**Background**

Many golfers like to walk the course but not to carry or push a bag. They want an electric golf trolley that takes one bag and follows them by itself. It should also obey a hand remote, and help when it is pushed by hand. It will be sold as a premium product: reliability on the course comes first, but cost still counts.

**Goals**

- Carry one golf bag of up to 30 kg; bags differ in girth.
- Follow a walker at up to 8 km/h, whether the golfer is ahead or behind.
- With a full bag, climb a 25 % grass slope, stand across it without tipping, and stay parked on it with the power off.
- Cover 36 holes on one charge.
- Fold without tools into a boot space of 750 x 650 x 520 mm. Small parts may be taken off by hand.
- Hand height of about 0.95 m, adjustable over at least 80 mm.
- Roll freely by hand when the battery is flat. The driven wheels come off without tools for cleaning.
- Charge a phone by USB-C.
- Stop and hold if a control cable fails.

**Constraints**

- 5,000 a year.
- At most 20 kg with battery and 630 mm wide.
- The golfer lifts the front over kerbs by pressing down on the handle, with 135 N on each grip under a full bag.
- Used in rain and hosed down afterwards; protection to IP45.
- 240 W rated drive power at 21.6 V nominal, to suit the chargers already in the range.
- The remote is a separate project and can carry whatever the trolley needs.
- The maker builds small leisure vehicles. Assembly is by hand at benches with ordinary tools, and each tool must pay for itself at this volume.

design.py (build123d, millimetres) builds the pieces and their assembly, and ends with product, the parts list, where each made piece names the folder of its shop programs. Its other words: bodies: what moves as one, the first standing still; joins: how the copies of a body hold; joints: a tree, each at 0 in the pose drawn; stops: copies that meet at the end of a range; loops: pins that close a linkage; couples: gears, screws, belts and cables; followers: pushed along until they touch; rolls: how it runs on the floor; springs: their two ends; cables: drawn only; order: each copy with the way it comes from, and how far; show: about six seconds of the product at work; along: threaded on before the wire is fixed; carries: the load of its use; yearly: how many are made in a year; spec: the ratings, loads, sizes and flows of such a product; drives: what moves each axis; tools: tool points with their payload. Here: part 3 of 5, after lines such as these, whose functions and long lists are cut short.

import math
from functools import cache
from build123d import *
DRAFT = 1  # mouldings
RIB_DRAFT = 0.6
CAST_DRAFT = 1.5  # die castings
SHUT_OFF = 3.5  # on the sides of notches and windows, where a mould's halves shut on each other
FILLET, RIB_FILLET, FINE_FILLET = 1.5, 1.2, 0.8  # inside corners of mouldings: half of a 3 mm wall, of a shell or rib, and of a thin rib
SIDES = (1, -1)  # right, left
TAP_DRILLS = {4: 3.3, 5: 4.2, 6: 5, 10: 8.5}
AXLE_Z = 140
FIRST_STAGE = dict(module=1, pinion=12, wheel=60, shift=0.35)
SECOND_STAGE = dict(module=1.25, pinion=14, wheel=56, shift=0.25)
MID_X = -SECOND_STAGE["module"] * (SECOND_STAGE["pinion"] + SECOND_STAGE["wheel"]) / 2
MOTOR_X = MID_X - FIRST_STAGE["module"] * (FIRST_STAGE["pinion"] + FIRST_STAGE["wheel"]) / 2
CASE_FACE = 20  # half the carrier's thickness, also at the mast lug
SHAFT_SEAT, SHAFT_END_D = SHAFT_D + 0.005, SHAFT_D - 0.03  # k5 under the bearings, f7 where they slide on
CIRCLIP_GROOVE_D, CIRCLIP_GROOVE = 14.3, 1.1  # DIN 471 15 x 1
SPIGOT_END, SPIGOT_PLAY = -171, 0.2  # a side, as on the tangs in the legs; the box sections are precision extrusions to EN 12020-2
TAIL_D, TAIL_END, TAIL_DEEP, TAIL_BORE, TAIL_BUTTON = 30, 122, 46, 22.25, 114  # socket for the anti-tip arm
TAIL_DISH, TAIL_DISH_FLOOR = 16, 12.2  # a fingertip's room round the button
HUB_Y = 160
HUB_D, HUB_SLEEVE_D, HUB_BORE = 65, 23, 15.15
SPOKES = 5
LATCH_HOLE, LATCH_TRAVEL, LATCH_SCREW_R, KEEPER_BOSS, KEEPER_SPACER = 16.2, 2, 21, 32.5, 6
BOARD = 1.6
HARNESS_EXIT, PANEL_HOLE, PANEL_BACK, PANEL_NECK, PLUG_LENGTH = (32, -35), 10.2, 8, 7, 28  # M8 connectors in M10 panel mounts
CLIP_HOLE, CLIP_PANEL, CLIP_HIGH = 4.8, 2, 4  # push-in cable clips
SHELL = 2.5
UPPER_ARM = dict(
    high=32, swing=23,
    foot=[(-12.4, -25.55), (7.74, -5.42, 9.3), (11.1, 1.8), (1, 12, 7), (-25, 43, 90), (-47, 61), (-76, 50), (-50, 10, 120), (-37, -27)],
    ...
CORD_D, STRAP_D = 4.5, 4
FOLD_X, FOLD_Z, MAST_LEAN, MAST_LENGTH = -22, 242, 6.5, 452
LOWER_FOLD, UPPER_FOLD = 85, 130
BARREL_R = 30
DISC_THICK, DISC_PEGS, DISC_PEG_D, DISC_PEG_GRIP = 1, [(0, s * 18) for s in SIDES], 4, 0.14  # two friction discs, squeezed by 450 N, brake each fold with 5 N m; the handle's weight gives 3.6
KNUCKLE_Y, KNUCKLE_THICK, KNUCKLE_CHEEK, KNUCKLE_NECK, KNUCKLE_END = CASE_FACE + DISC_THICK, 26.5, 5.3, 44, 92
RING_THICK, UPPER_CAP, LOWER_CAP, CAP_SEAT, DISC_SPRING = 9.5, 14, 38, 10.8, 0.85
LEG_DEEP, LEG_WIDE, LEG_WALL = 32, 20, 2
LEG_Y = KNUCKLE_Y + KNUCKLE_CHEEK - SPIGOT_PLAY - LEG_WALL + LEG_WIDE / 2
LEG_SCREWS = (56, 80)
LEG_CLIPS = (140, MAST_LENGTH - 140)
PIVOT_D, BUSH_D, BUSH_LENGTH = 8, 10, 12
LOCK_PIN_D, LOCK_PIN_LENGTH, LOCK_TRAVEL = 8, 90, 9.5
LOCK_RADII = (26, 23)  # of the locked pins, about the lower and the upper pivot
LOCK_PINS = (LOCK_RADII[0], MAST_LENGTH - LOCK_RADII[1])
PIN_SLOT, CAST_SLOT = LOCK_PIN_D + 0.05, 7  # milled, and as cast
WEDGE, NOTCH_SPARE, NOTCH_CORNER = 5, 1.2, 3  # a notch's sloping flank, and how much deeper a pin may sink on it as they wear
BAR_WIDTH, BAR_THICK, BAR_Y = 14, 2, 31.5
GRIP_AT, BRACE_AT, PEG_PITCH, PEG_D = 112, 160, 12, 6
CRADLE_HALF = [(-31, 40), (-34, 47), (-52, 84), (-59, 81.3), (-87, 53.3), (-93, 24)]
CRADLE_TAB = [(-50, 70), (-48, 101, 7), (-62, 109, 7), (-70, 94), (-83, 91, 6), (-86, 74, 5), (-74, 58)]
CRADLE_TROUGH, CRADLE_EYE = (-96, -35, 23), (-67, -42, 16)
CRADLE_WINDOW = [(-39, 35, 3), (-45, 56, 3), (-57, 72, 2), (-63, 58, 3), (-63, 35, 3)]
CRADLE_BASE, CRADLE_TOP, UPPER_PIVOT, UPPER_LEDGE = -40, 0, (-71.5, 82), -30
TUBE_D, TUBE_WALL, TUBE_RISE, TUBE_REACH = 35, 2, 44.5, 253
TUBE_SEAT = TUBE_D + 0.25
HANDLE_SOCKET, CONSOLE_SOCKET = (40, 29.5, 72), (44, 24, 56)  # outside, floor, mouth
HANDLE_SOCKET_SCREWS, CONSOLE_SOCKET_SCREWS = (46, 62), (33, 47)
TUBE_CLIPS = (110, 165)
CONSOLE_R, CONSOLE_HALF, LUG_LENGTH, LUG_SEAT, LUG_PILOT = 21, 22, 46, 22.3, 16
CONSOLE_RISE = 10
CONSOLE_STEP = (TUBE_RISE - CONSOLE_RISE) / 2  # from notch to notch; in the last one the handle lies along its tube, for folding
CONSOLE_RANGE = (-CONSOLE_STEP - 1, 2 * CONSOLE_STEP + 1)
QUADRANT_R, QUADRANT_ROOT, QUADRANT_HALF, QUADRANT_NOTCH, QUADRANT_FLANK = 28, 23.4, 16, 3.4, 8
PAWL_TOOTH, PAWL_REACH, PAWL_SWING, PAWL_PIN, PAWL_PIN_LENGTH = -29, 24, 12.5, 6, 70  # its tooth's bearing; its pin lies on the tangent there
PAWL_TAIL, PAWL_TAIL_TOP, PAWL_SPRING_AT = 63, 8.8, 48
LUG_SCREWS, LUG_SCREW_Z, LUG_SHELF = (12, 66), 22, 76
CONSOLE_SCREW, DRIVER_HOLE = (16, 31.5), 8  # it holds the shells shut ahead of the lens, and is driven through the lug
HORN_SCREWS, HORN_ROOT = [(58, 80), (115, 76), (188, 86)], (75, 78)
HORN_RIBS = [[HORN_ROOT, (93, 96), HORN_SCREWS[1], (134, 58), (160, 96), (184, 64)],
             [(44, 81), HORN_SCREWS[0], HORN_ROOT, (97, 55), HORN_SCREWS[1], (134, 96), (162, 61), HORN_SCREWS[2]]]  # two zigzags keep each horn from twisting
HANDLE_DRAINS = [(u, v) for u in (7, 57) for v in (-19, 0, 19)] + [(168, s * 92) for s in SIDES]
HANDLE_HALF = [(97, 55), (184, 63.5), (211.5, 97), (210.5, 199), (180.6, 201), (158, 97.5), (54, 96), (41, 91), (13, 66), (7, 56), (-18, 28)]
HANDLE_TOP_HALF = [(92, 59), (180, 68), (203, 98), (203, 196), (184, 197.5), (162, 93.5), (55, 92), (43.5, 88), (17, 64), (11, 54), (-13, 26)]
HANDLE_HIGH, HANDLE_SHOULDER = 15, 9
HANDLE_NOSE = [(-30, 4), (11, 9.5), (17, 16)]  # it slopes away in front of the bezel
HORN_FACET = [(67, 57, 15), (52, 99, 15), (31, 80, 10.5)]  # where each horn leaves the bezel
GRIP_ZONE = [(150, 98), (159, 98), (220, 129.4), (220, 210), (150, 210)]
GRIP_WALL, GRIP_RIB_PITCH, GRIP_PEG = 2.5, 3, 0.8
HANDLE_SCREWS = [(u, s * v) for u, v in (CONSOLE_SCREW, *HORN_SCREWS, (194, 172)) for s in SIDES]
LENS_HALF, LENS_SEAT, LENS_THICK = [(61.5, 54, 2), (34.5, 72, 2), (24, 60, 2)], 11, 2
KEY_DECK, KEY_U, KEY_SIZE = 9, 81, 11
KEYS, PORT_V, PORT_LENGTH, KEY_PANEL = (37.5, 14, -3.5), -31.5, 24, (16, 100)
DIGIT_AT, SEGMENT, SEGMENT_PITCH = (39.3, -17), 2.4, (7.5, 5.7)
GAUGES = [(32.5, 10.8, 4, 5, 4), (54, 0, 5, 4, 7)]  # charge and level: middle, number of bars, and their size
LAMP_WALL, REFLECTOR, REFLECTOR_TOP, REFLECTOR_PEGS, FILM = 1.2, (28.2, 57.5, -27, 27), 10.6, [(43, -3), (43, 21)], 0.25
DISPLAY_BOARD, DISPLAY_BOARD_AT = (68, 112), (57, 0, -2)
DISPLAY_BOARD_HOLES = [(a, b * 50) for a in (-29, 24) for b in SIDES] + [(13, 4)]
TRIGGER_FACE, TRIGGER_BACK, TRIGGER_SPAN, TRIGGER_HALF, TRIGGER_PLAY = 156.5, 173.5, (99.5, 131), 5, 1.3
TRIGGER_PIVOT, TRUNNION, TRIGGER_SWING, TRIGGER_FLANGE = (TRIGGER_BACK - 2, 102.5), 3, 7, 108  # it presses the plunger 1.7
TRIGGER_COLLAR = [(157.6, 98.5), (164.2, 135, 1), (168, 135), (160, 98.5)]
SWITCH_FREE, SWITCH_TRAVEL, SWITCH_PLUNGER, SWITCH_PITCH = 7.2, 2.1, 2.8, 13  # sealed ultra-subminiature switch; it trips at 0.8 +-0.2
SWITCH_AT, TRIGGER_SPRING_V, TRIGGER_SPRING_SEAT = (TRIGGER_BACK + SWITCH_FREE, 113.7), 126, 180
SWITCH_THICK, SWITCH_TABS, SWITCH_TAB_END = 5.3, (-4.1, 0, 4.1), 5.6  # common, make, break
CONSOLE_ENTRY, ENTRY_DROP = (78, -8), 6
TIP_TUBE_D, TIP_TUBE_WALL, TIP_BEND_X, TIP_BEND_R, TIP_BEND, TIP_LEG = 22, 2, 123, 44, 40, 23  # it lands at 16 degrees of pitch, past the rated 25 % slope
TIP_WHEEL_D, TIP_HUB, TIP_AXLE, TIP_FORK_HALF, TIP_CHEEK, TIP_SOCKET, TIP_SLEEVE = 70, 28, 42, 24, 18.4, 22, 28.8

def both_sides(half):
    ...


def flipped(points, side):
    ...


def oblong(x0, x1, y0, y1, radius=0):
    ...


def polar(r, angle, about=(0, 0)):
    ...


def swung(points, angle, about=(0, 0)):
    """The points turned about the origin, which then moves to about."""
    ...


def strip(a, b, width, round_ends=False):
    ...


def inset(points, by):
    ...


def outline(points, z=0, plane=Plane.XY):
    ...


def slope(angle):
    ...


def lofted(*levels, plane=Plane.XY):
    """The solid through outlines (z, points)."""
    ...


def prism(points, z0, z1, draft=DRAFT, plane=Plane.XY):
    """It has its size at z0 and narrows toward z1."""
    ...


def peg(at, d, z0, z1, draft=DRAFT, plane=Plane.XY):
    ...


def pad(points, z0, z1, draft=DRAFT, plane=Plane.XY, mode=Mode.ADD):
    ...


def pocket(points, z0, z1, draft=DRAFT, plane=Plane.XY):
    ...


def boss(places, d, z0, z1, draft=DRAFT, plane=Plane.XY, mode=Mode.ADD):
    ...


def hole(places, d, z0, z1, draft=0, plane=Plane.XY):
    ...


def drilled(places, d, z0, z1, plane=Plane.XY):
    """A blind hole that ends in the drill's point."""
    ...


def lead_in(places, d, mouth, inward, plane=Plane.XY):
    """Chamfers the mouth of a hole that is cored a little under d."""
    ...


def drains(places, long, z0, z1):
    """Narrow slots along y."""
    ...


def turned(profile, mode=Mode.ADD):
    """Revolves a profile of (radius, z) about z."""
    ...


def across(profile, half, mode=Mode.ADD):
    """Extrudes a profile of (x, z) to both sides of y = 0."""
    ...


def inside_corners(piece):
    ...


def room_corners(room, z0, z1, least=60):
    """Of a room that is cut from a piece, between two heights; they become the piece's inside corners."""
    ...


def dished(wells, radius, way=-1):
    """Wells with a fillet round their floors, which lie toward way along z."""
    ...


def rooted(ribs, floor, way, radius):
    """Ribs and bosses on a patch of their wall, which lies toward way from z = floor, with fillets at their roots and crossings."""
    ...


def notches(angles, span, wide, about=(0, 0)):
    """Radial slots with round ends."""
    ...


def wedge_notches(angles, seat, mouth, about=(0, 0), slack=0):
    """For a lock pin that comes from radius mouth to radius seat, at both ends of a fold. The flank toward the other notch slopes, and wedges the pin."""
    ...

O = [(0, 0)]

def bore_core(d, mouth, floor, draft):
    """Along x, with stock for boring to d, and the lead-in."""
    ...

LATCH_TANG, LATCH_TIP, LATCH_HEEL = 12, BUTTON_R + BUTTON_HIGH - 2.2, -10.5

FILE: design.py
def make_cord_hook():
    """About the middle of the box that holds the cord's knots."""
    box = oblong(-6.3, 6.3, -14, 14, 5)
    bill = [(5, 7), (32, 7, 12), (32, -20, 12), (17, -20, 1.5), (17, -16.5, 1.5), (28.5, -16.5, 8.5), (28.5, 3.5, 8.5), (5, 3.5)]
    with BuildPart() as hook:
        pad([box, bill], -6.5, 6.5)
        pocket(inset(box, 2.3), -6.5, 4.2)
        hole([(s * UPPER_ARM["cord"][2] / 2, 0) for s in SIDES], CORD_D + 0.1, -8, -2, plane=Plane.YZ)
    return hook.part


def make_strap_hook():
    """About the middle of its ring."""
    frame = strip((11, 0), (51, 0), 11, True)
    with BuildPart() as hook:
        boss(O, 20, 0, 2)
        pad([frame, strip((54, -2), (52, -23), 4.4, True)], 0, 2)
        hole(O, 13, 0, 2, -DRAFT)
        pocket(strip((14, 0), (50, 0), 4.4, True), 0, 2, -DRAFT)
        mirror(about=Plane.XY)
    return hook.part


# ---- Mast


def knuckle_outline(by=0):
    """The neck; the barrel is round."""
    return inset(oblong(10, KNUCKLE_NECK, -LEG_DEEP / 2, LEG_DEEP / 2, 1), by)


KNUCKLE_TAPS = [(x, KNUCKLE_CHEEK + LEG_WIDE / 2 - LEG_WALL - SPIGOT_PLAY) for x in LEG_SCREWS]
KNUCKLE_SLOT, KNUCKLE_SLOT_DEEP = (LOCK_RADII[1] - LOCK_TRAVEL - NOTCH_SPARE, LOCK_RADII[0] + LOCK_TRAVEL + NOTCH_SPARE), KNUCKLE_CHEEK + 6


@cache
def leg_knuckle_casting():
    """About the pivot; x runs along the leg, z outward."""
    half, cheek, high = LEG_DEEP / 2 - LEG_WALL - SPIGOT_PLAY, KNUCKLE_CHEEK, LEG_WIDE - 2 * LEG_WALL - 2 * SPIGOT_PLAY
    tang = both_sides([(KNUCKLE_END, half - 1), (KNUCKLE_END - 3, half), (KNUCKLE_NECK - 2, half)])
    with BuildPart() as knuckle:
        for end in (0, KNUCKLE_THICK):
            boss(O, 2 * BARREL_R + 0.4, cheek, end, DRAFT)
            pad(knuckle_outline(), cheek, end, DRAFT)
        pad(tang, cheek, cheek + high, DRAFT)
        across([(KNUCKLE_END - 4.5, cheek + high), (KNUCKLE_END + 1.5, cheek + high), (KNUCKLE_END + 1.5, cheek + high - 2)], half, Mode.SUBTRACT)  # lead-in
        with BuildPart(mode=Mode.SUBTRACT):
            boss(O, 2 * BARREL_R - 7, KNUCKLE_THICK, cheek, 2)
            pad(oblong(10, KNUCKLE_NECK - 3.5, -12, 12, 2), KNUCKLE_THICK, cheek, 2)
            pad(oblong(30, KNUCKLE_END + 2, -BAR_WIDTH / 2 - 0.9, BAR_WIDTH / 2 + 0.9), KNUCKLE_THICK, BAR_Y - KNUCKLE_Y - 0.2, 2)
            hole(O, 13.4, cheek, KNUCKLE_THICK, DRAFT)
        pocket(notches([0], KNUCKLE_SLOT, CAST_SLOT), 0, KNUCKLE_SLOT_DEEP, -DRAFT)
        hole(O, PIVOT_D - 0.6, KNUCKLE_THICK, 0, CAST_DRAFT)
        lead_in(O, PIVOT_D, KNUCKLE_THICK, -1)
    return knuckle.part


def make_leg_knuckle():
    with BuildPart() as knuckle:
        add(leg_knuckle_casting())
        hole(O, PIVOT_D, 0, KNUCKLE_THICK)
        pocket(notches([0], KNUCKLE_SLOT, PIN_SLOT), 0, KNUCKLE_SLOT_DEEP, 0)
        hole(DISC_PEGS, DISC_PEG_D, 0, KNUCKLE_CHEEK)
        hole(KNUCKLE_TAPS, 5, -LEG_DEEP / 2, LEG_DEEP / 2, plane=Plane.XZ)
    return knuckle.part


def make_friction_disc():
    """Pegged to a knuckle's inner face, z = 0."""
    with BuildPart() as disc:
        boss(O, 2 * BARREL_R - 0.4, 0, -DISC_THICK, 0)
        boss(DISC_PEGS, DISC_PEG_D + DISC_PEG_GRIP, 0, 2.6, 0)
        boss(DISC_PEGS, DISC_PEG_D + DISC_PEG_GRIP, 2.6, 3.4, 30)
        hole(DISC_PEGS, 2, -DISC_THICK, 2, 2)
        hole(O, PIVOT_D + 0.6, 0, -DISC_THICK)
        pocket(notches([0], KNUCKLE_SLOT, LOCK_PIN_D + 0.8), 0, -DISC_THICK, 0)
    return disc.part


def make_hinge_ring():
    """Closes a knuckle; its fins keep the lock pin and the lock bar in."""
    with BuildPart() as ring:
        boss(O, 2 * BARREL_R - 0.2, 0, RING_THICK)
        pad(knuckle_outline(0.4), 0, 2.5)
        with BuildPart(mode=Mode.SUBTRACT) as room:
            boss(O, 2 * BARREL_R - 5.5, RING_THICK, 2.5)
            hole(O, 14, 0, RING_THICK, DRAFT)
            fillet(room_corners(room, 0, RING_THICK), RIB_FILLET)
        pad([flipped(oblong(-8, 8, 22, 24.6, 1), s) for s in SIDES] + [flipped(oblong(31, 38, 9.4, 11.6, 1), s) for s in SIDES], 0, -3)
        pad(oblong(10, 38, -1.1, 1.1), 0, LOCK_PIN_LENGTH / 2 + 0.2 - KNUCKLE_Y - KNUCKLE_THICK)
        pad([flipped(oblong(28, 39, 4.5, 6.7, 0.5), s) for s in SIDES], 0, BAR_Y + BAR_THICK + 0.2 - KNUCKLE_Y - KNUCKLE_THICK)
        hole(O, PIVOT_D + 0.4, 0, RING_THICK, RIB_DRAFT)
    return ring.part


def make_hinge_cap(length, end_r):
    """A dome over the ring; its screw's washer lies sunk below the end."""
    r = BARREL_R - 0.2
    with BuildPart() as cap:
        turned([(r, 0), (r - 0.03, 1.6), (end_r, length, 3), (0, length), (0, 0)])
        with BuildPart(mode=Mode.SUBTRACT):
            turned([(r - SHELL, 0), (end_r - SHELL, length - SHELL, 1), (0, length - SHELL), (0, 0)])
            hole(O, 13.5, 0, CAP_SEAT, -DRAFT)
            hole(O, 18, CAP_SEAT - SHELL, length, -DRAFT)
        hole(O, 13.2, CAP_SEAT, length, -DRAFT)
        hole(O, PIVOT_D + 0.45, 0, CAP_SEAT, RIB_DRAFT)
    return cap.part


def make_upper_hinge_cap():
    return make_hinge_cap(UPPER_CAP, BARREL_R - 0.8)


def make_lower_hinge_cap():
    return make_hinge_cap(LOWER_CAP, 22)


PIVOT_HALF, PIVOT_TAP = KNUCKLE_Y + KNUCKLE_THICK + RING_THICK + CAP_SEAT - 0.4, 11  # short of the seats, so that its screws load the disc springs


def pivot_profile():
    """Radius and z of one half."""
    r = PIVOT_D / 2 - 0.015
    return [(r, 0), (r, PIVOT_HALF - 0.8), (r - 0.3, PIVOT_HALF)]


def make_pivot(profile, thread, deep):
    end = profile[-1][1]
    with BuildPart() as pivot:
        turned([(0, 0), *profile, (0, end)])
        hole(O, thread, end, end - deep)
        drilled(O, TAP_DRILLS[thread], end, end - deep - 3)
        mirror(about=Plane.XY)
    return pivot.part


def make_hinge_pivot():
    return make_pivot(pivot_profile(), 5, PIVOT_TAP)


LEG_HOLES = [t for x in LEG_SCREWS for t in (x, MAST_LENGTH - x)]
GRIP_PEGS, BRACE_PEGS = ([at + s * PEG_PITCH / 2 for s in (-1, 1)] for at in (GRIP_AT, BRACE_AT))
GRIP_SLOT = (GRIP_PEGS[0] - NOTCH_SPARE, GRIP_PEGS[1] + LOCK_TRAVEL - 0.5, PEG_D + 1)  # the pegs take no side load


def make_mast_leg(side):
    """z runs up from the lower pivot. The left leg carries the harness."""
    section = oblong(-LEG_DEEP / 2, LEG_DEEP / 2, -LEG_WIDE / 2, LEG_WIDE / 2)
    with BuildPart() as leg:
        pad(section, KNUCKLE_NECK, MAST_LENGTH - KNUCKLE_NECK, 0)
        pocket(inset(section, LEG_WALL), 0, MAST_LENGTH, 0)
        hole([(0, t) for t in LEG_HOLES], 5.5, -LEG_DEEP, LEG_DEEP, plane=Plane.YZ)
        hole([(0, t) for t in BRACE_PEGS], PEG_D + 0.05, 0, side * LEG_WIDE, plane=Plane.XZ)
        pocket(strip((0, GRIP_SLOT[0]), (0, GRIP_SLOT[1]), GRIP_SLOT[2], True), 0, side * LEG_WIDE, 0, Plane.XZ)
        if side < 0:
            hole([(0, t) for t in LEG_CLIPS], CLIP_HOLE, 0, LEG_DEEP, plane=Plane.YZ)
    return leg.part


BAR_EDGE = oblong(LOCK_PINS[0] - 6.6, LOCK_PINS[1] + 6.6, -BAR_WIDTH / 2, BAR_WIDTH / 2, 5)
BAR_HOLES = [(t, LOCK_PIN_D + 0.1) for t in LOCK_PINS] + [(t, PEG_D + 0.1) for t in GRIP_PEGS]


def make_lock_bar():
    with BuildPart() as bar:
        pad(BAR_EDGE, 0, BAR_THICK, 0)
        for t, d in BAR_HOLES:
            hole([(t, 0)], d, 0, BAR_THICK)
    return bar.part


RUNG_HALF = 12


def make_rung(peg_end, spring_way):
    """A hollow bar between the legs, with two pegs at each end; x runs up the mast."""
    half = LEG_Y - LEG_WIDE / 2 - (0.3 if spring_way > 0 else 0)
    face = oblong(-RUNG_HALF, RUNG_HALF, -half, half, 2)
    with BuildPart() as rung:
        pad(face, 0, 13)
        pocket([flipped(oblong(-RUNG_HALF + 2.8, RUNG_HALF - 2.8, 1.2, half - 2.8, 1.5), s) for s in SIDES], 13, 1.4)
        fillet(inside_corners(rung), RIB_FILLET)
        pad(oblong(*sorted((spring_way * (RUNG_HALF - 1), spring_way * (RUNG_HALF + 4))), -3.4, 3.4, 0.9), 0, 1.2)  # carries the spring
        mirror(about=Plane.XY)
        for s in SIDES:
            boss([(a * PEG_PITCH / 2, 0) for a in SIDES], PEG_D, s * (half - 1), s * peg_end, 0, Plane.XZ)
    return rung.part


def make_release_grip():
    return make_rung(BAR_Y + BAR_THICK + 1.5, 1)


def make_mast_brace():
    return make_rung(LEG_Y - LEG_WIDE / 2 + LEG_WALL + 1.5, -1)


def cradle_wells(wall=0):
    x0, x1, half = CRADLE_TROUGH
    windows = [prism(inset(flipped(CRADLE_WINDOW, s), -wall), CRADLE_TOP + 1, CRADLE_BASE + 14 - wall, 5) for s in SIDES]
    return [prism(inset(oblong(x0 + 6, x1, -half, half, 7), -wall), CRADLE_TOP + 1, CRADLE_TOP - 18 - wall, 8), *windows]


CRADLE_SCREWS = [(s * LEG_Y, -x) for s in SIDES for x in LEG_SCREWS]
CRADLE_FLANGE = 4.2


@cache
def make_upper_cradle():
    """About the upper pivot, z along the mast."""
    body, tabs, back, wall = both_sides(CRADLE_HALF), [flipped(CRADLE_TAB, s) for s in SIDES], -LEG_DEEP / 2, 3
    gussets = [oblong(-80, back - 1, y - 1.6, y + 1.6) for s in SIDES for y in (s * (LEG_Y - 8.5), s * (LEG_Y + 8.5))]
    trough, *windows = cradle_wells()
    with BuildPart() as cradle:
        pad(body, CRADLE_BASE, CRADLE_TOP)
        pad(tabs, CRADLE_BASE, UPPER_LEDGE)
        add(dished([trough], RIB_FILLET) + windows, mode=Mode.SUBTRACT)
        with BuildPart(mode=Mode.SUBTRACT) as room:
            pad(inset(body, wall), CRADLE_BASE, CRADLE_TOP - wall)
            fillet(room_corners(room, CRADLE_BASE, CRADLE_TOP), RIB_FILLET)
            add(dished([prism(inset(tab, wall), CRADLE_BASE, UPPER_LEDGE - 3.5) for tab in tabs], RIB_FILLET, 1))
            for rib in cradle_wells(wall) + [prism(gusset, CRADLE_BASE, CRADLE_TOP, -RIB_DRAFT) for gusset in gussets]:
                add(rooted([rib], CRADLE_TOP - wall, 1, FINE_FILLET), mode=Mode.SUBTRACT)
        with BuildPart() as brackets:  # down the front of the legs
            pad(gussets + [flipped(oblong(back - CRADLE_FLANGE, back, LEG_Y - 10, LEG_Y + 10), s) for s in SIDES], CRADLE_BASE, -LEG_SCREWS[1] - 9, RIB_DRAFT)
            fillet(ShapeList(inside_corners(brackets)).sort_by(Axis.X)[:len(gussets)], FINE_FILLET)
            across([(0, CRADLE_BASE), (-80, CRADLE_BASE), (-26, -LEG_SCREWS[1] - 9), (0, -LEG_SCREWS[1] - 9)], 60, Mode.INTERSECT)
        x0, x1, half = CRADLE_EYE
        pocket(both_sides([(x1, half, 2), (x0, half, 14)]), CRADLE_TOP - 22, CRADLE_TOP, -DRAFT)
        pocket([flipped(oblong(-59, -46, 45.5, 55, 3), s) for s in SIDES], CRADLE_BASE + 10, CRADLE_BASE + 15, -DRAFT)
        hole([p for s in SIDES for p in flipped([UPPER_PIVOT], s)], 5.2, CRADLE_BASE, UPPER_LEDGE)
        hole([(-58, s * 98) for s in SIDES], 8, CRADLE_BASE, UPPER_LEDGE)
        hole(CRADLE_SCREWS, 5.5, back - CRADLE_FLANGE - 0.5, 0, plane=Plane.YZ)
    return cradle.part


# ---- Handle tube and its knuckles; each socket opens toward +x, and z lies along the hinge

LOCK_ANGLES = [270 - MAST_LEAN - TUBE_RISE + a for a in (0, UPPER_FOLD)]
TRACK_R, TRACK_WIDE = LOCK_RADII[1] - LOCK_TRAVEL + 0.2, LOCK_PIN_D + 1.6
TRACK_NOTCH_SPAN = (TRACK_R, LOCK_RADII[1] + NOTCH_SPARE)
TRACK_WEDGES = wedge_notches(LOCK_ANGLES, LOCK_RADII[1], TRACK_R - 0.5)


def arc_groove(r, wide, angles, z0, z1, draft, ends=None):
    """A groove round z; ends are the span and width of a notch at each end."""
    lean = abs(z1 - z0) * slope(draft)
    arc = [(r - wide / 2, z0), (r + wide / 2, z0), (r + wide / 2 - lean, z1), (r - wide / 2 + lean, z1)]
    sector = Solid.revolve(outline(arc, plane=Plane.XZ), angles[1] - angles[0], Axis.Z).rotate(Axis.Z, angles[0])
    return [sector, *(prism(end, z0, z1, draft) for end in notches(angles, *(ends or ((r - 0.1, r + 0.1), wide + 0.02))))]


def lock_track(grow, z0, z1, draft):
    """The arc that the lifted lock pin runs in, with its notches as cast."""
    return arc_groove(TRACK_R, TRACK_WIDE + 2 * grow, LOCK_ANGLES, z0, z1, draft, (TRACK_NOTCH_SPAN, CAST_SLOT + 2.8 * grow))


def socket_core(socket):
    return bore_core(TUBE_SEAT, socket[2], socket[1] + 0.3, CAST_DRAFT)


def machined_socket(socket, screws, way):
    hole(O, TUBE_SEAT, socket[1], socket[2], plane=Plane.YZ)
    hole([(x, 0) for x in screws], 4.5, 0, way * 30, plane=Plane.XZ)


@cache
def handle_knuckle_casting():
    d, floor, mouth = HANDLE_SOCKET
    with BuildPart() as knuckle:
        boss(O, d, floor + 1, mouth, 0, Plane.YZ)
        boss(O, d, floor + 1, 18, 20, Plane.YZ)
        split(bisect_by=Plane.XY)
        boss(O, 2 * BARREL_R + 0.4, 0, CASE_FACE)
        with BuildPart(mode=Mode.SUBTRACT):
            boss(O, 2 * BARREL_R - 8, CASE_FACE, 2, 2)
            hole(O, BUSH_D + 9, 0, CASE_FACE, 2)
            add(lock_track(3.7, 0, CASE_FACE, 2), mode=Mode.SUBTRACT)
        add(lock_track(0, 0, CASE_FACE, -DRAFT), mode=Mode.SUBTRACT)
        hole(O, BUSH_D - 0.8, CASE_FACE, 0, 2)
        lead_in(O, BUSH_D, CASE_FACE, -1)
        pocket(oblong(-BARREL_R - 2, -BARREL_R, -5, 5), 0, CASE_FACE, -DRAFT)  # land for the gate
        mirror(about=Plane.XY)
        add(socket_core(HANDLE_SOCKET), mode=Mode.SUBTRACT)
    return knuckle.part


def make_handle_knuckle():
    with BuildPart() as knuckle:
        add(handle_knuckle_casting())
        hole(O, BUSH_D, -CASE_FACE, CASE_FACE)
        pocket(TRACK_WEDGES, -CASE_FACE, CASE_FACE, 0)
        machined_socket(HANDLE_SOCKET, HANDLE_SOCKET_SCREWS, 1)
    return knuckle.part


TUBE_SPAN = (HANDLE_SOCKET[1], TUBE_REACH - CONSOLE_SOCKET[1])
TUBE_SCREWS = [*HANDLE_SOCKET_SCREWS, *(TUBE_REACH - x for x in CONSOLE_SOCKET_SCREWS)]


def make_handle_tube():
    with BuildPart() as tube:
        boss(O, TUBE_D, *TUBE_SPAN, 0, Plane.YZ)
        hole(O, TUBE_D - 2 * TUBE_WALL, *TUBE_SPAN, plane=Plane.YZ)
        hole([(x, 0) for x in TUBE_SCREWS], 3.3, 0, -TUBE_D)
        hole([(x, 0) for x in TUBE_CLIPS], CLIP_HOLE, 0, -TUBE_D)
    return tube.part


KNUCKLE_TURN = 180 + CONSOLE_RISE - TUBE_RISE  # the handle's heading, seen from the console knuckle
PAWL_ROW = (QUADRANT_R + QUADRANT_ROOT) / 2
PAWL_AT = swung([(PAWL_ROW, PAWL_REACH)], PAWL_TOOTH)[0]


def quadrant_notch(inner, outer):
    """Along +x, between two radii."""
    return both_sides([(r, QUADRANT_NOTCH / 2 + (r - QUADRANT_ROOT) * slope(QUADRANT_FLANK)) for r in (outer, inner)])


def console_core():
    return [socket_core(CONSOLE_SOCKET), peg((0, 0), 32.4, CONSOLE_SOCKET[1] + 0.3, -8, CAST_DRAFT, Plane.YZ),
            peg((0, 0), 30.7, -8, -17, 35, Plane.YZ)]


@cache
def console_knuckle_casting():
    (d, _, mouth), first = CONSOLE_SOCKET, PAWL_TOOTH - CONSOLE_STEP + 2
    with BuildPart() as knuckle:
        boss(O, d - 0.1, 8, mouth, 0, Plane.YZ)
        boss(O, d - 0.1, 8, 0, 12, Plane.YZ)
        split(bisect_by=Plane.XY)
        boss(O, 2 * CONSOLE_R + 0.6, 0, CONSOLE_HALF, CAST_DRAFT)
        boss(O, LUG_PILOT - 0.2, CONSOLE_HALF, CONSOLE_HALF + 4, 2)  # pilot for the lug
        with BuildPart():  # the quadrant; its upper end stops the console going down
            boss(O, 2 * QUADRANT_R, 0, QUADRANT_HALF)
            pad(swung([polar(12, first), polar(45, first), (45, LUG_SEAT), (9, LUG_SEAT), (2, 15)], KNUCKLE_TURN + CONSOLE_RANGE[0]), 0, QUADRANT_HALF, mode=Mode.INTERSECT)
            pocket([swung(quadrant_notch(QUADRANT_ROOT, QUADRANT_R + 1), KNUCKLE_TURN + PAWL_TOOTH + k * CONSOLE_STEP) for k in range(-1, 3)], 0, QUADRANT_HALF, -RIB_DRAFT)
            pocket(swung(quadrant_notch(CONSOLE_R + 0.5, QUADRANT_R + 1), 174), 0, QUADRANT_HALF, -DRAFT)  # cores the stop out
        hole(O, 10, CONSOLE_HALF + 4, CONSOLE_HALF - 2, 2)
        add(arc_groove(15, 5, (70, 290), CONSOLE_HALF, 15.3, 3) + arc_groove(16.6, 3.8, (84, 150), CONSOLE_HALF, 11.5, 3), mode=Mode.SUBTRACT)  # they keep the walls even
        mirror(about=Plane.XY)
        add(console_core(), mode=Mode.SUBTRACT)
    return knuckle.part


def make_console_knuckle():
    with BuildPart() as knuckle:
        add(console_knuckle_casting())
        hole(O, 6.5, -30, 30)
        machined_socket(CONSOLE_SOCKET, CONSOLE_SOCKET_SCREWS, -1)
    return knuckle.part


@cache
def console_pawl_casting():
    """About the console's axis, y up. Squeezing its tail against the handle lifts the tooth out."""
    tooth, top, (x, y) = quadrant_notch(QUADRANT_ROOT + 0.5, QUADRANT_R + 0.5), PAWL_TAIL_TOP, PAWL_AT
    arm = [*tooth[::-1], (27.2, 10), (23.2, 17.6), (PAWL_ROW, PAWL_REACH), (31, PAWL_REACH), (33.5, 11, 20), (33.5, -3, 2)]
    toe = swung([(PAWL_TAIL - x - 5.5 + along, LUG_SEAT - y) for along in (2, -2)], -PAWL_SWING, PAWL_AT)
    tail = [(x, top - 5.5), (PAWL_TAIL, top - 4, 3), *toe, (toe[1][0], top, 1), (x, top)]
    with BuildPart() as pawl:
        pad([swung(arm, PAWL_TOOTH), tail], 0, QUADRANT_HALF, RIB_DRAFT)
        boss([PAWL_AT], 11.6, 0, LUG_Y - 0.3)
        hole([PAWL_AT], PAWL_PIN - 0.4, LUG_Y, 0, DRAFT)
        mirror(about=Plane.XY)
        boss([(PAWL_SPRING_AT, 0)], 5, 1 - top, -top - 2.5, 10, Plane.XZ)  # carries the spring
    return pawl.part


def make_console_pawl():
    with BuildPart() as pawl:
        add(console_pawl_casting())
        hole([PAWL_AT], PAWL_PIN + 0.1, -LUG_Y, LUG_Y)
    return pawl.part


LUG_Y, LUG_BOLT_SEAT, PAWL_PIN_DEEP = CONSOLE_HALF + 1, LUG_LENGTH - 9.3, 12.5
DRIVER_HOLE_AT = (CONSOLE_SCREW[0], CONSOLE_SCREW[1] - LUG_Y)


@cache
def console_lug_casting(side):
    """About the console's axis; z runs outward, side * y is up."""
    shelf, pin = flipped([(0, LUG_SEAT + 1.1), (LUG_SHELF, LUG_SEAT + 1.1, 1), (LUG_SHELF, 7, 3), (42, -1), (14, -16), (0, 0)], side), flipped([PAWL_AT], side)
    with BuildPart() as lug:
        boss(O, 2 * CONSOLE_R + 1, 0, LUG_LENGTH)
        pad(shelf, 0, LUG_LENGTH)
        with BuildPart(mode=Mode.SUBTRACT):
            boss(O, 2 * CONSOLE_R - 4.4, 0, LUG_LENGTH - 3, DRAFT)
            pad(flipped([(8, 16), (LUG_SHELF - 3.5, 16, 1.5), (LUG_SHELF - 3.5, 9.3, 1.5), (41, 1.9), (12, -13.2), (4, 0)], side), 0, LUG_LENGTH - 3, DRAFT)
            hole(O, LUG_PILOT + 6, 0, LUG_LENGTH, -DRAFT)
            hole(pin, 11, 0, LUG_LENGTH, -DRAFT)
            pocket(flipped(oblong(PAWL_AT[0] - 2.5, PAWL_AT[0] + 2.5, -10, 20), side), 0, LUG_LENGTH, -DRAFT)
        hole(pin, PAWL_PIN - 0.4, 0, 17, CAST_DRAFT)
        hole(pin, 7.5, LUG_LENGTH, 21, CAST_DRAFT)
        lead_in(pin, PAWL_PIN, 0, 1)
        hole(O, LUG_PILOT, 0, LUG_BOLT_SEAT - 4, CAST_DRAFT)
        lead_in(O, LUG_PILOT, 0, 1)
        hole(O, 15.5, LUG_LENGTH, LUG_BOLT_SEAT, DRAFT)
        hole(O, 6.6, LUG_BOLT_SEAT, LUG_BOLT_SEAT - 4, 2)
    return lug.part


def make_console_lug(side):
    with BuildPart() as lug:
        add(console_lug_casting(side))
        pocket(flipped(oblong(-30, LUG_SHELF + 5, LUG_SEAT, 30), side), 0, LUG_LENGTH, 0)
        hole([(x, LUG_SCREW_Z) for x in LUG_SCREWS], 5, -side * LUG_SEAT, -side * 14, plane=Plane.XZ)
        hole([DRIVER_HOLE_AT], DRIVER_HOLE, -LUG_SEAT, LUG_SEAT, plane=Plane.XZ)
        drilled(flipped([PAWL_AT], side), PAWL_PIN + 0.1, 0, PAWL_PIN_DEEP)
    return lug.part


def make_bolt_cap():
    with BuildPart() as cap:
        turned([(0, 3), (8.9, 3, 1), (9, 0), (8, 0), (7.95, -2.8), (6.3, -2.8), (6.1, 1.2), (0, 1.2)])
    return cap.part


# ---- Handle; z = 0 is the joint of its shells


def handle_skin(way, wall=0):
    rim, top = both_sides(HANDLE_HALF), both_sides(HANDLE_TOP_HALF)
    return lofted((0, inset(rim, wall)), (way * (HANDLE_SHOULDER - 0.45 * wall), inset(rim, wall + 0.16)), (way * (HANDLE_HIGH - wall), inset(top, 0.45 * wall)))


def grip_zones(way, by=0):
    return [prism(inset(flipped(GRIP_ZONE, s), -by), 0, way * 20, -DRAFT) for s in SIDES]


def trigger_windows(way):
    window = oblong(145, 171, TRIGGER_SPAN[0] - 0.5, TRIGGER_SPAN[1] + TRIGGER_PLAY + 0.2)
    return [prism(flipped(window, s), 0, way * (TRIGGER_HALF + 0.25), SHUT_OFF) for s in SIDES]


def handle_outside(way):
    """Under the grips the shell is smaller by their wall."""
    with BuildPart() as outside:
        add(handle_skin(way))
        add(grip_zones(way), mode=Mode.SUBTRACT)
        add(handle_skin(way, GRIP_WALL))
    return outside.part


HANDLE_FLOOR, GRIP_FLOOR = HANDLE_HIGH - SHELL + 0.1, HANDLE_HIGH - GRIP_WALL - 2.2


def handle_room(way, boss_d, boss_end):
    """Inside a shell, less its horns' ribs, its screw bosses and what holds the triggers."""
    horns = [prism(flipped(strip(a, b, 1.8, True), s), way, way * HANDLE_HIGH, -RIB_DRAFT) for s in SIDES for rib in HORN_RIBS for a, b in zip(rib, rib[1:])]
    bosses = [peg(at, boss_d, boss_end, way * HANDLE_HIGH, -DRAFT) for at in HANDLE_SCREWS]
    with BuildPart() as room:
        add(dished([handle_skin(way, HANDLE_HIGH - HANDLE_FLOOR)], RIB_FILLET, way))
        add(grip_zones(way, SHELL), mode=Mode.SUBTRACT)
        add(dished([handle_skin(way, HANDLE_HIGH - GRIP_FLOOR)], RIB_FILLET, way))
        add(rooted(horns + bosses[:-2], way * HANDLE_FLOOR, way, FINE_FILLET), mode=Mode.SUBTRACT)
        add([rooted([in_grip], way * GRIP_FLOOR, way, FINE_FILLET) for in_grip in bosses[-2:]], mode=Mode.SUBTRACT)
        for s in SIDES:  # the trigger's flange swings between two ribs
            ribs = [oblong(TRIGGER_PIVOT[0] - 1.6, TRIGGER_PIVOT[0], TRIGGER_PIVOT[1], TRIGGER_SPAN[1]), swung(oblong(2, 3.6, 21.5, 27), -TRIGGER_SWING, TRIGGER_PIVOT)]
            pocket([flipped(rib, s) for rib in ribs], way * (TRIGGER_HALF + 0.25), way * HANDLE_HIGH, -RIB_DRAFT)
        hole(TRIGGER_PIVOTS, TRUNNION + 3.6, way * (TRIGGER_HALF + 0.25), way * HANDLE_HIGH, -DRAFT)
        boss(TRIGGER_PIVOTS, TRUNNION + 0.2, 0, way * (TRIGGER_HALF + 4), 0)
        hole(SWITCH_PINS, 4.8, way * SWITCH_THICK / 2, way * HANDLE_HIGH, -DRAFT)
    return room.part


TRIGGER_PIVOTS = [(TRIGGER_PIVOT[0], s * TRIGGER_PIVOT[1]) for s in SIDES]
SWITCH_PINS = [(SWITCH_AT[0], s * (SWITCH_AT[1] + a * SWITCH_PITCH / 2)) for s in SIDES for a in SIDES]
DISPLAY_SCREWS = [(DISPLAY_BOARD_AT[0] + u, v) for u, v in DISPLAY_BOARD_HOLES]
SHELL_LUG_SCREWS = [(u, s * (LUG_Y + LUG_SCREW_Z)) for s in SIDES for u in LUG_SCREWS]
LENS = both_sides(LENS_HALF)


def key_outlines():
    """Power, faster and slower; the last two are round at their outer ends."""
    half = KEY_SIZE / 2
    shapes = [((1.5, 1.5), half), ((1, 5.2), half + 0.7), ((5.2, 1), half + 0.7)]
    return [[(KEY_U - half, v - long, low), (KEY_U + half, v - long, low), (KEY_U + half, v + long, high), (KEY_U - half, v + long, high)]
            for v, ((low, high), long) in zip(KEYS, shapes)]


KEY_MAT = oblong(KEY_U - 7.5, KEY_U + 7.5, KEYS[2] - 10, KEYS[0] + 8, 2)
PORT = oblong(KEY_U - KEY_SIZE / 2, KEY_U + KEY_SIZE / 2, PORT_V - PORT_LENGTH / 2, PORT_V + PORT_LENGTH / 2, KEY_SIZE / 2)


def console_wells(wall=0):
    deck = lofted((KEY_DECK - wall, oblong(71 - wall, 110, -54 - wall, 54 + wall)), (HANDLE_HIGH + 0.5, oblong(68 - wall, 110, -57.5 - wall, 57.5 + wall)))
    bezel = lofted((LENS_SEAT - wall, inset(LENS, -0.1 - wall)), (LENS_SEAT + LENS_THICK, inset(LENS, -0.2 - wall)), (HANDLE_HIGH + 0.5, inset(LENS, -4 - wall)))
    nose = prism(inset([*HANDLE_NOSE, (HANDLE_NOSE[0][0], HANDLE_NOSE[-1][1])], -wall), -80, 80, 0, Plane.XZ)
    a, b, c = (Vector(p) for p in HORN_FACET)
    facet = split(prism(inset([p[:2] for p in HORN_FACET], -wall), 5, HANDLE_HIGH + 1, -2), Plane(a, z_dir=(b - a).cross(c - a)).offset(-wall), mode=Mode.PRIVATE)
    return [deck, bezel, nose, *(mirror(facet, Plane.XZ, Mode.PRIVATE) if s < 0 else facet for s in SIDES)]


@cache
def make_handle_top():
    deck, bezel, *slopes = console_wells(SHELL)
    with BuildPart() as shell:
        add(handle_outside(1))
        add(console_wells(), mode=Mode.SUBTRACT)
        with BuildPart(mode=Mode.SUBTRACT):
            add(handle_room(1, 7.4, 0))
            add([rooted([well], HANDLE_FLOOR, 1, RIB_FILLET) for well in (deck, bezel)] + slopes, mode=Mode.SUBTRACT)
        boss(HANDLE_SCREWS, 7.4, 0, -2)
        hole(HANDLE_SCREWS, 2.95, -2, HANDLE_HIGH - GRIP_WALL - 2.4, RIB_DRAFT)
        hole(HANDLE_SCREWS[-2:], 7.2, HANDLE_HIGH - GRIP_WALL, HANDLE_HIGH - GRIP_WALL - GRIP_PEG - 0.1, 10)  # for the grips' pegs
        pad(inset(KEY_MAT, -1.3), KEY_DECK - SHELL, KEY_DECK - SHELL - 1.6)  # a rim that grips the keypad
        pocket(inset(KEY_MAT, 0.25), KEY_DECK - SHELL, KEY_DECK - SHELL - 1.6, -DRAFT)
        pocket(inset(LENS, 3.5), LENS_SEAT - SHELL, LENS_SEAT, -DRAFT)
        panel = oblong(KEY_U - KEY_PANEL[0] / 2, KEY_U + KEY_PANEL[0] / 2, -KEY_PANEL[1] / 2, KEY_PANEL[1] / 2, 1.5)
        pocket(inset(panel, -0.8), KEY_DECK, KEY_DECK - 0.4, 10)  # seam round the keys
        pad(panel, KEY_DECK - 0.4, KEY_DECK, 10)
        pocket([inset(key, -0.25) for key in key_outlines()] + [inset(PORT, 1)], KEY_DECK - SHELL, KEY_DECK, -DRAFT)
        add(trigger_windows(1), mode=Mode.SUBTRACT)
    return shell.part

@cache
def make_handle_bottom():
    floor, board = -HANDLE_HIGH + SHELL, DISPLAY_BOARD_AT[2]
    with BuildPart() as shell:
        add(handle_outside(-1))
        with BuildPart(mode=Mode.SUBTRACT):
            add(handle_room(-1, 11.5, -1))
            hole(SHELL_LUG_SCREWS, 14, floor + 1.5, -HANDLE_HIGH, -DRAFT)
            ribs = [oblong(-12, end, s * v - 1, s * v + 1) for v, end in ((9, 64), (37.5, 76), (52.5, 76)) for s in SIDES] + [oblong(u - 1, u + 1, -95, 95) for u in (3, 44)]
            ribs += [flipped(strip(a, b, 2), s) for s in SIDES for a, b in (((44, 37.5), HORN_ROOT), ((HORN_ROOT[0], 37.5), (HORN_ROOT[0], 95)))]  # they carry the horns over the lugs' corners
            grid = [prism(rib, board - 1.5, -HANDLE_HIGH, -RIB_DRAFT) for rib in ribs] + [peg(at, 6, board, -HANDLE_HIGH, -DRAFT) for at in DISPLAY_SCREWS]
            add(rooted(grid, -HANDLE_FLOOR, -1, FINE_FILLET), mode=Mode.SUBTRACT)
        hole(HANDLE_SCREWS, 7.6, -2, -1, -10)
        hole(HANDLE_SCREWS, 7.2, -4.5, -HANDLE_HIGH, -DRAFT)
        hole(HANDLE_SCREWS, 3.8, -4.5, -2)
        hole(DISPLAY_SCREWS, 2.5, board, floor, RIB_DRAFT)
        hole(SHELL_LUG_SCREWS, 5.4, -HANDLE_HIGH, floor + 1.5)
        drains(HANDLE_DRAINS, 4, -HANDLE_HIGH, floor)
        entry = -HANDLE_HIGH - ENTRY_DROP
        boss([CONSOLE_ENTRY], 25, -HANDLE_HIGH, entry, 5)
        hole([CONSOLE_ENTRY], 20.5, floor + 0.1, entry + SHELL, 5)
        hole([CONSOLE_ENTRY], PANEL_HOLE, entry, entry + SHELL)
        boss([(PAWL_SPRING_AT, 0)], 5, -HANDLE_HIGH, -HANDLE_HIGH - 2, 10)
        boss(SWITCH_PINS, 3.2, -SWITCH_THICK / 2, SWITCH_THICK / 2 - 0.3, 0)
        pad([flipped(oblong(TRIGGER_SPRING_SEAT, TRIGGER_SPRING_SEAT + 1.8, TRIGGER_SPRING_V - 2.7, TRIGGER_SPRING_V + 3.2), s) for s in SIDES], 4, -11, -RIB_DRAFT)
        add(trigger_windows(-1), mode=Mode.SUBTRACT)
    return shell.part


def grip_notch():
    """For the trigger."""
    high, end = TRIGGER_HALF + 0.4, TRIGGER_SPAN[1] + TRIGGER_PLAY
    return prism(oblong(145, 171, -high, high), -end, -50, -DRAFT, Plane.XZ)


def make_hand_grip():
    """The right one; turned over about x it is the left."""
    with BuildPart() as grip:
        add(handle_skin(1))
        add(grip_zones(1)[0], mode=Mode.INTERSECT)
        pad(TRIGGER_COLLAR, 0, TRIGGER_HALF + 2.5, 3)
        add(handle_skin(1, GRIP_WALL), mode=Mode.SUBTRACT)
        ribs = [oblong(150, 201, v, v + 1.2) for v in range(110, 196, GRIP_RIB_PITCH)]
        pocket(ribs, HANDLE_HIGH, HANDLE_HIGH - 0.4, 20)
        boss([HANDLE_SCREWS[-2]], 6.8, HANDLE_HIGH - GRIP_WALL, HANDLE_HIGH - GRIP_WALL - GRIP_PEG, 20)  # snaps into the shell
        mirror(about=Plane.XY)
        add(grip_notch(), mode=Mode.SUBTRACT)
    return grip.part


def make_trigger():
    """Its face is z = 0 and its flange lies toward +z; x runs along the grip."""
    (v0, v1), deep = TRIGGER_SPAN, TRIGGER_BACK - TRIGGER_FACE
    face, web = oblong(v0, v1, -TRIGGER_HALF, TRIGGER_HALF, 2), SWITCH_AT[1] + SWITCH_PLUNGER
    with BuildPart() as trigger:
        add(lofted((deep - 2, face), (1, inset(face, 0.2)), (0, inset(face, 1.2))))
        pad(oblong(TRIGGER_FLANGE, v1 + TRIGGER_PLAY + 1, -TRIGGER_HALF - 2.5, TRIGGER_HALF + 2.5, 1), deep - 2, deep)  # it covers the gap at the trigger's end
        pad(face, deep - 2, deep)
        boss([(TRIGGER_PIVOT[1], deep - 2)], TRUNNION, -TRIGGER_HALF - 3.5, TRIGGER_HALF + 3.5, 0, Plane.XZ)
        pocket([oblong(v0 + 2, web - 1.5, -3, 3, 1), oblong(web + 1.5, v1 - 2, -3, 3, 1)], deep, 2, RIB_DRAFT)
    return trigger.part


def lamp_groups():
    """The digit and the two gauges. Each lamp's well is its middle and its size."""
    (u, v), (rise, half) = DIGIT_AT, SEGMENT_PITCH
    digit = [(u + k * rise, v, SEGMENT, 7) for k in (-1, 0, 1)] + [(u + a * rise / 2, v + b * half, 5.6, SEGMENT) for a in SIDES for b in SIDES]
    return [digit, *([(u, v + (k - (count - 1) / 2) * (wide + LAMP_WALL), long, wide) for k in range(count)] for u, v, count, long, wide in GAUGES)]


def make_reflector():
    """A white well round each lamp carries its light up to the diffuser."""
    board, under, (u, v), (rise, half) = DISPLAY_BOARD_AT[2] + BOARD, REFLECTOR_TOP - LAMP_WALL, DIGIT_AT, SEGMENT_PITCH
    groups = [[oblong(u - long / 2, u + long / 2, v - wide / 2, v + wide / 2, 0.6) for u, v, long, wide in group] for group in lamp_groups()]
    spans = [[end(p[k] for well in group for p in well) for k in (0, 1) for end in (min, max)] for group in groups]
    with BuildPart() as reflector:
        pad(oblong(*REFLECTOR, 1.5), under, REFLECTOR_TOP)
        pad([inset(oblong(*span, 0.3), -LAMP_WALL) for span in spans], under, board, RIB_DRAFT)
        boss(REFLECTOR_PEGS, 4.4, under, board, RIB_DRAFT)
        boss(REFLECTOR_PEGS, 3.06, board, board - BOARD, 0)
        boss(REFLECTOR_PEGS, 3.06, board - BOARD, board - BOARD - 0.8, 30)
        pocket([well for group in groups for well in group], REFLECTOR_TOP, board, RIB_DRAFT)
        pocket([oblong(u + s * rise / 2 - 1.3, u + s * rise / 2 + 1.3, v - half + 2.6, v + half - 2.6, 0.6) for s in SIDES], board, under, RIB_DRAFT)
    return reflector.part


FILM_EDGE = inset(oblong(*REFLECTOR, 1.5), 0.2)


def make_diffuser():
    with BuildPart() as film:
        pad(FILM_EDGE, 0, FILM, 0)
    return film.part


def make_lens():
    with BuildPart() as lens:
        pad(LENS, LENS_SEAT + 0.1, LENS_SEAT + LENS_THICK)
    return lens.part


KEY_STEM = DISPLAY_BOARD_AT[2] + BOARD + 5.15


def make_keypad():
    under, board = KEY_DECK - SHELL, DISPLAY_BOARD_AT[2] + BOARD
    with BuildPart() as keypad:
        pad(KEY_MAT, under, under - 1.2)
        pad(inset(KEY_MAT, 0.2), under, under + 0.8, 10)  # sealing bead; the deck squeezes it and the walls under it
        pocket(inset(KEY_MAT, 1.4), under, under + 0.8, -10)
        pad(key_outlines(), under, KEY_DECK + 2)
        boss([(KEY_U, v) for v in KEYS], 4, under - 1.2, KEY_STEM)
        walls = [oblong(KEY_U - 6, KEY_U + 6, v - 0.9, v + 0.9) for v in (KEYS[2] - 8.5, (KEYS[1] + KEYS[2]) / 2, (KEYS[0] + KEYS[1]) / 2, KEYS[0] + 6.7)]
        walls += [oblong(KEY_U + s * 6.4 - 0.8, KEY_U + s * 6.4 + 0.8, KEYS[2] - 9, KEYS[0] + 7.2) for s in SIDES]
        pad(walls, under - 1.2, board)
    return keypad.part


def make_port_cover():
    with BuildPart() as cover:
        pad(PORT, KEY_DECK, KEY_DECK + 2)
        pad(oblong(KEY_U - 2.5, KEY_U + 2.5, PORT_V, PORT_V + PORT_LENGTH / 2 + 2.5, 1), KEY_DECK, KEY_DECK + 2)  # tab to lift it by
        pad(inset(PORT, 0.7), KEY_DECK, KEY_DECK - 2.4)
        pocket(inset(PORT, 2.2), KEY_DECK - 2.4, KEY_DECK + 0.3)
    return cover.part


# ---- Anti-tip wheel

TIP_KNEE = (TIP_BEND_X + TIP_BEND_R * math.sin(math.radians(TIP_BEND)), AXLE_Z - TIP_BEND_R * (1 - math.cos(math.radians(TIP_BEND))))
TIP_END = polar(TIP_LEG, -TIP_BEND, TIP_KNEE)
TIP_START, TIP_SCREW = TAIL_END - TAIL_DEEP + 0.5, 11


def make_anti_tip_arm():
    with BuildPart() as arm:
        with BuildLine(Plane.XZ) as path:
            Line((TIP_START, AXLE_Z), (TIP_BEND_X, AXLE_Z))
            RadiusArc((TIP_BEND_X, AXLE_Z), TIP_KNEE, TIP_BEND_R)
            Line(TIP_KNEE, TIP_END)
        with BuildSketch(Plane.YZ.offset(TIP_START)):
            with Locations((0, AXLE_Z)):
                Circle(TIP_TUBE_D / 2)
                Circle(TIP_TUBE_D / 2 - TIP_TUBE_WALL, mode=Mode.SUBTRACT)
        sweep(path=path.line)
        hole([(TAIL_BUTTON, AXLE_Z)], 6.2, 0, 20, plane=Plane.XZ)
        hole([polar(-TIP_SCREW, -TIP_BEND, TIP_END)], 3.3, 0, 20, plane=Plane.XZ)
    return arm.part


def make_anti_tip_fork():
    """z = 0 is the socket's floor; the legs point to +z."""
    inner, crown = TIP_HUB / 2, oblong(-15, 15, -TIP_FORK_HALF, TIP_FORK_HALF, 3)
    with BuildPart() as fork:
        pad(crown, 0, TIP_AXLE + 11)
        across([(-20, 0), (20, 0), (16, 25), (13, TIP_AXLE + 11, 3), (-13, TIP_AXLE + 11, 3), (-16, 25)], 30, Mode.INTERSECT)
        gaps = [oblong(-20, 20, -inner, inner), *(flipped(oblong(-10.6, 10.6, TIP_CHEEK + (TIP_AXLE - 9) * slope(RIB_DRAFT), 30, FILLET), s) for s in SIDES)]
        add(dished([prism(gap, 3.4, TIP_AXLE + 11, -RIB_DRAFT) for gap in gaps], RIB_FILLET), mode=Mode.SUBTRACT)
        boss(O, TIP_TUBE_D + 7.6, 0, -TIP_SOCKET)
        add([lofted((0, oblong(x - 1.4, x + 1.4, 1 - TIP_FORK_HALF, TIP_FORK_HALF - 1)), (-18, oblong(x - 1.1, x + 1.1, -10, 10))) for x in (-7, 7)])  # gussets
        hole(O, TIP_TUBE_D + 0.1, 0, -TIP_SOCKET, -RIB_DRAFT)
        hole([(0, TIP_AXLE)], 6.1, -30, 30, plane=Plane.XZ)
        hole([(0, -TIP_SCREW)], 4.5, 0, 30, plane=Plane.XZ)
    return fork.part


def make_anti_tip_wheel():
    r, half = TIP_WHEEL_D / 2, TIP_HUB / 2
    with BuildPart() as wheel:
        turned([(4.1, -half), (9, -half), (10, -4), (22, -4), (23, -12), (r, -12, 8), (r, 12, 8), (23, 12), (22, 4), (10, 4), (9, half), (4.1, half)])
    return wheel.part


def make_snap_button():
    """The button stands on +z, on a hairpin spring inside the tube."""
    r = TIP_TUBE_D / 2 - 2.6
    with BuildPart() as button:
        across([(4, r), (-6, r), (-34, 0.8), (-34, -0.8), (-6, -r), (2, -r), (2, -r + 0.5), (-5.9, -r + 0.5), (-33.5, -0.4), (-33.5, 0.4), (-5.9, r - 0.5), (4, r - 0.5)], 3.2)
        turned([(0, r), (3, r), (3, TAIL_DISH_FLOOR + 2.2, 2.2), (0, TAIL_DISH_FLOOR + 2.2)])
    return button.part


# ---- Standard parts

CAP_HEADS = {4: (7, 4), 5: (8.5, 5), 6: (10, 6), 8: (13, 8)}  # ISO 4762
BUTTON_HEADS = {5: (9.5, 2.75), 6: (10.5, 3.3), 8: (14, 4.4), 10: (17.5, 5.5)}  # ISO 7380
PAN_HEADS = {2.9: (5.5, 2.4), 3.5: (6.6, 2.9), 4.2: (8, 3.5), 6.3: (12, 5.2)}
LOCK_NUTS = {5: (8, 4.4, 5.9), 6: (10, 5.2, 7), 8: (13, 6.8, 9.2)}  # ISO 7040
BEARINGS = {"6002": (15, 20.4, 32, 9), "6000": (10, 15.1, 26, 8), "608": (8, 12.5, 22, 7), "688": (8, 10.6, 16, 5)}


def hexagon(flats):
    return [polar(flats / math.sqrt(3), 60 * k) for k in range(6)]


def make_cap_screw(d, length):
    head, high = CAP_HEADS[d]
    with BuildPart() as screw:
        turned([(0, -length), (0.4 * d, -length), (d / 2, 0.1 * d - length), (d / 2, 0), (head / 2, 0), (head / 2, 0.9 * high), (0.45 * head, high), (0, high)])
        pocket(hexagon(0.78 * d), high, 0.45 * high, 0)
    return screw.part


def make_button_screw(d, length):
    head, high = BUTTON_HEADS[d]
    with BuildPart() as screw:
        turned([(0, -length), (0.4 * d, -length), (d / 2, 0.1 * d - length), (d / 2, 0), (head / 2, 0), (head / 2, 0.15 * high), (0.38 * head, 0.75 * high, high), (0.22 * head, high), (0, high)])
        pocket(hexagon(0.62 * d), high, 0.35 * high, 0)
    return screw.part


def make_tapping_screw(d, length):
    head, high = PAN_HEADS[d]
    with BuildPart() as screw:
        turned([(0, -length), (0.1 * d, -length), (d / 2, 0.8 * d - length), (d / 2, 0), (head / 2, 0), (head / 2, high, 0.55 * high), (0, high)])
        pocket([swung(oblong(-0.27 * head, 0.27 * head, -0.06 * head, 0.06 * head), a) for a in (0, 90)], high, 0.4 * high, 0)
    return screw.part


def make_lock_nut(d):
    flats, body, high = LOCK_NUTS[d]
    with BuildPart() as nut:
        pad(hexagon(flats), 0, body, 0)
        boss(O, 0.94 * flats, body, high, 15)
        hole(O, d, 0, high)
    return nut.part


def make_ring(bore, outside, length):
    """Washers, spacers, bushes, bearing rings and coil springs."""
    with BuildPart() as ring:
        turned(oblong(bore / 2, outside / 2, 0, length))
    return ring.part


def make_inner_ring(size):
    bore, land, _, width = BEARINGS[size]
    return make_ring(bore, land, width)


def make_outer_ring(size):
    bore, land, outside, width = BEARINGS[size]
    rim = outside / 2 - (land - bore) / 2
    with BuildPart() as ring:  # with its seals
        turned([(land / 2 + 0.05, 0.3), (rim, 0.3), (rim, 0), (outside / 2, 0), (outside / 2, width), (rim, width), (rim, width - 0.3), (land / 2 + 0.05, width - 0.3)])
    return ring.part


def make_pin(d, length):
    with BuildPart() as pin:
        turned([(0, 0), (d / 2 - 0.4, 0), (d / 2, 0.8), (d / 2, length - 0.8), (d / 2 - 0.4, length), (0, length)])
    return pin.part


def make_key(key):
    with BuildPart() as part:
        with BuildSketch():
            SlotOverall(key["length"], key["width"])
        extrude(amount=key["width"])
        chamfer(part.faces().sort_by(Axis.Z)[0].edges() + part.faces().sort_by(Axis.Z)[-1].edges(), 0.3)
    return part.part


def make_circlip():
    with BuildPart() as clip:
        boss([(0, 0.4)], 17.9, 0, 1, 0)
        pad(oblong(-5, 5, -10.6, -6, 1.5), 0, 1, 0)
        hole(O, CIRCLIP_GROOVE_D, 0, 1)
        pocket(oblong(-1.6, 1.6, -12, 0), 0, 1, 0)
        hole([(s * 3.3, -8.7) for s in SIDES], 1.7, 0, 1)
    return clip.part


def make_shaft_seal():
    with BuildPart() as seal:
        turned(
            [(16, 0), (14.5, 0), (14.5, 5.5), (10, 5.5), (9.5, 1.2), (SHAFT_END_D / 2, 1.2), (SHAFT_END_D / 2, 2.4), (8.4, 7), (16, 7)])
    return seal.part


PANEL_FLANGE = 2.5
PLUG_TAIL = PANEL_FLANGE + 0.5 + PLUG_LENGTH


def make_panel_socket():
    """The panel lies under z = 0; its leads leave at the back."""
    with BuildPart() as socket:
        turned([(0, -PANEL_BACK), (5, -PANEL_BACK), (5, 0), (4, 0), (4, PANEL_FLANGE + PANEL_NECK, 0.5), (0, PANEL_FLANGE + PANEL_NECK)])
        pad(hexagon(13), 0, PANEL_FLANGE, 0)
    return socket.part


def make_panel_nut():
    with BuildPart() as nut:
        pad(hexagon(13), 0, 3, 0)
        hole(O, 10, 0, 3)
    return nut.part


def make_harness_plug():
    """Screwed onto its socket: coupling nut, body and boot."""
    foot = PLUG_TAIL - PLUG_LENGTH
    with BuildPart() as plug:
        turned([(0, foot), (5.2, foot), (5.2, foot + 9), (4.7, foot + 9), (4.7, foot + 19), (3, PLUG_TAIL), (0, PLUG_TAIL)])
        hole(O, 8, foot, PANEL_FLANGE + PANEL_NECK)
    return plug.part


def make_cable_clip():
    """The panel lies under z = 0, and the cable along x."""
    r, back = CLIP_HOLE / 2 - 0.1, -CLIP_PANEL - 0.3
    with BuildPart() as clip:
        turned([(0, 1.2), (4.5, 1.2), (4.5, 0), (r, 0), (r, back), (r + 0.6, back), (1.2, -6.5), (0, -6.5)])
        boss([(0, CLIP_HIGH)], 6.6, -3, 3, 0, Plane.YZ)
        hole([(0, CLIP_HIGH)], 4.1, -3, 3, plane=Plane.YZ)
        pocket(oblong(-3, 3, -1.4, 1.4), CLIP_HIGH, 2 * CLIP_HIGH, 0)
    return clip.part


def make_switch_case():
    """The plunger points to +y, the terminals to -y."""
    with BuildPart() as case:
        pad(oblong(-9.25, 9.25, -2.2, 4.3), 0, SWITCH_THICK, 0)
        chamfer(case.edges().filter_by(Axis.Z), 0.4)
        hole([(s * SWITCH_PITCH / 2, 0) for s in SIDES], 3.3, 0, SWITCH_THICK)
        hole([(SWITCH_PLUNGER, SWITCH_THICK / 2)], 1.9, -4.3, -0.5, plane=Plane.XZ)
    return case.part


def make_switch_terminals():
    with BuildPart() as tabs:
        pad([oblong(x - 0.25, x + 0.25, -SWITCH_TAB_END, -2.2) for x in SWITCH_TABS], 1.6, SWITCH_THICK - 1.6, 0)
        hole([(1.2 - SWITCH_TAB_END, SWITCH_THICK / 2)], 1.1, -9, 9, plane=Plane.YZ)
    return tabs.part


def make_switch_plunger():
    with BuildPart() as plunger:
        boss([(SWITCH_PLUNGER, SWITCH_THICK / 2)], 1.8, -0.5 - SWITCH_TRAVEL, -SWITCH_FREE, 0, Plane.XZ)
        fillet(plunger.edges().group_by(Axis.Y)[-1], 0.6)
    return plunger.part


# ---- Places. Of each pair, copy 1 is on the right (+y) and copy 2 on the left

OVER = Rot(180, 0, 0)


def outward(side):
    return Rot(-90 * side, 0, 0)


def frame(origin, x_dir, z_dir):
    return Plane(origin, x_dir, z_dir).location


def within(frames, *places):
    return [f * p for f in frames for p in places]


def heights(*zs):
    return [Pos(0, 0, z) for z in zs]


def spots(places, z, turn=Rot(0, 0, 0)):
    return [Pos(p[0], p[1], z) * turn for p in places]


def keyed(key, shaft_d):
    return frame((shaft_d / 2 - key["deep"], 0, key["at"]), (0, 0, 1), (1, 0, 0))


def meshed(phase, stage):
    """The turn of a pinion that lies on -x of its wheel."""
    return (180 - (phase - 180) * stage["wheel"]) / stage["pinion"]


AXLE = Pos(0, 0, AXLE_Z)
CARRIER = AXLE * outward(-1)
DRIVES = [AXLE * outward(s) for s in SIDES]
WHEEL_TURNS = [-s * (90 - 180 / SPOKES) for s in SIDES]
WHEELS = [d * Pos(0, 0, HUB_Y) * Rot(0, 0, turn) for d, turn in zip(DRIVES, WHEEL_TURNS)]
SHAFTS = [d * Rot(0, 0, turn + 90) for d, turn in zip(DRIVES, WHEEL_TURNS)]
LAYSHAFTS = [d * Pos(MID_X, 0, 0) * Rot(0, 0, meshed(turn + 90, SECOND_STAGE)) for d, turn in zip(DRIVES, WHEEL_TURNS)]
MOTORS = within(DRIVES, Pos(MOTOR_X, 0, 0))
ROTORS = [m * Rot(0, 0, meshed(meshed(turn + 90, SECOND_STAGE), FIRST_STAGE)) for m, turn in zip(MOTORS, WHEEL_TURNS)]
KEEPERS = within(WHEELS, Pos(LATCH_SCREW_R, 0, KEEPER_BOSS - 0.07))
BUTTON_SPRING = (HUB_D / 2 + 0.1, LATCH_TIP)
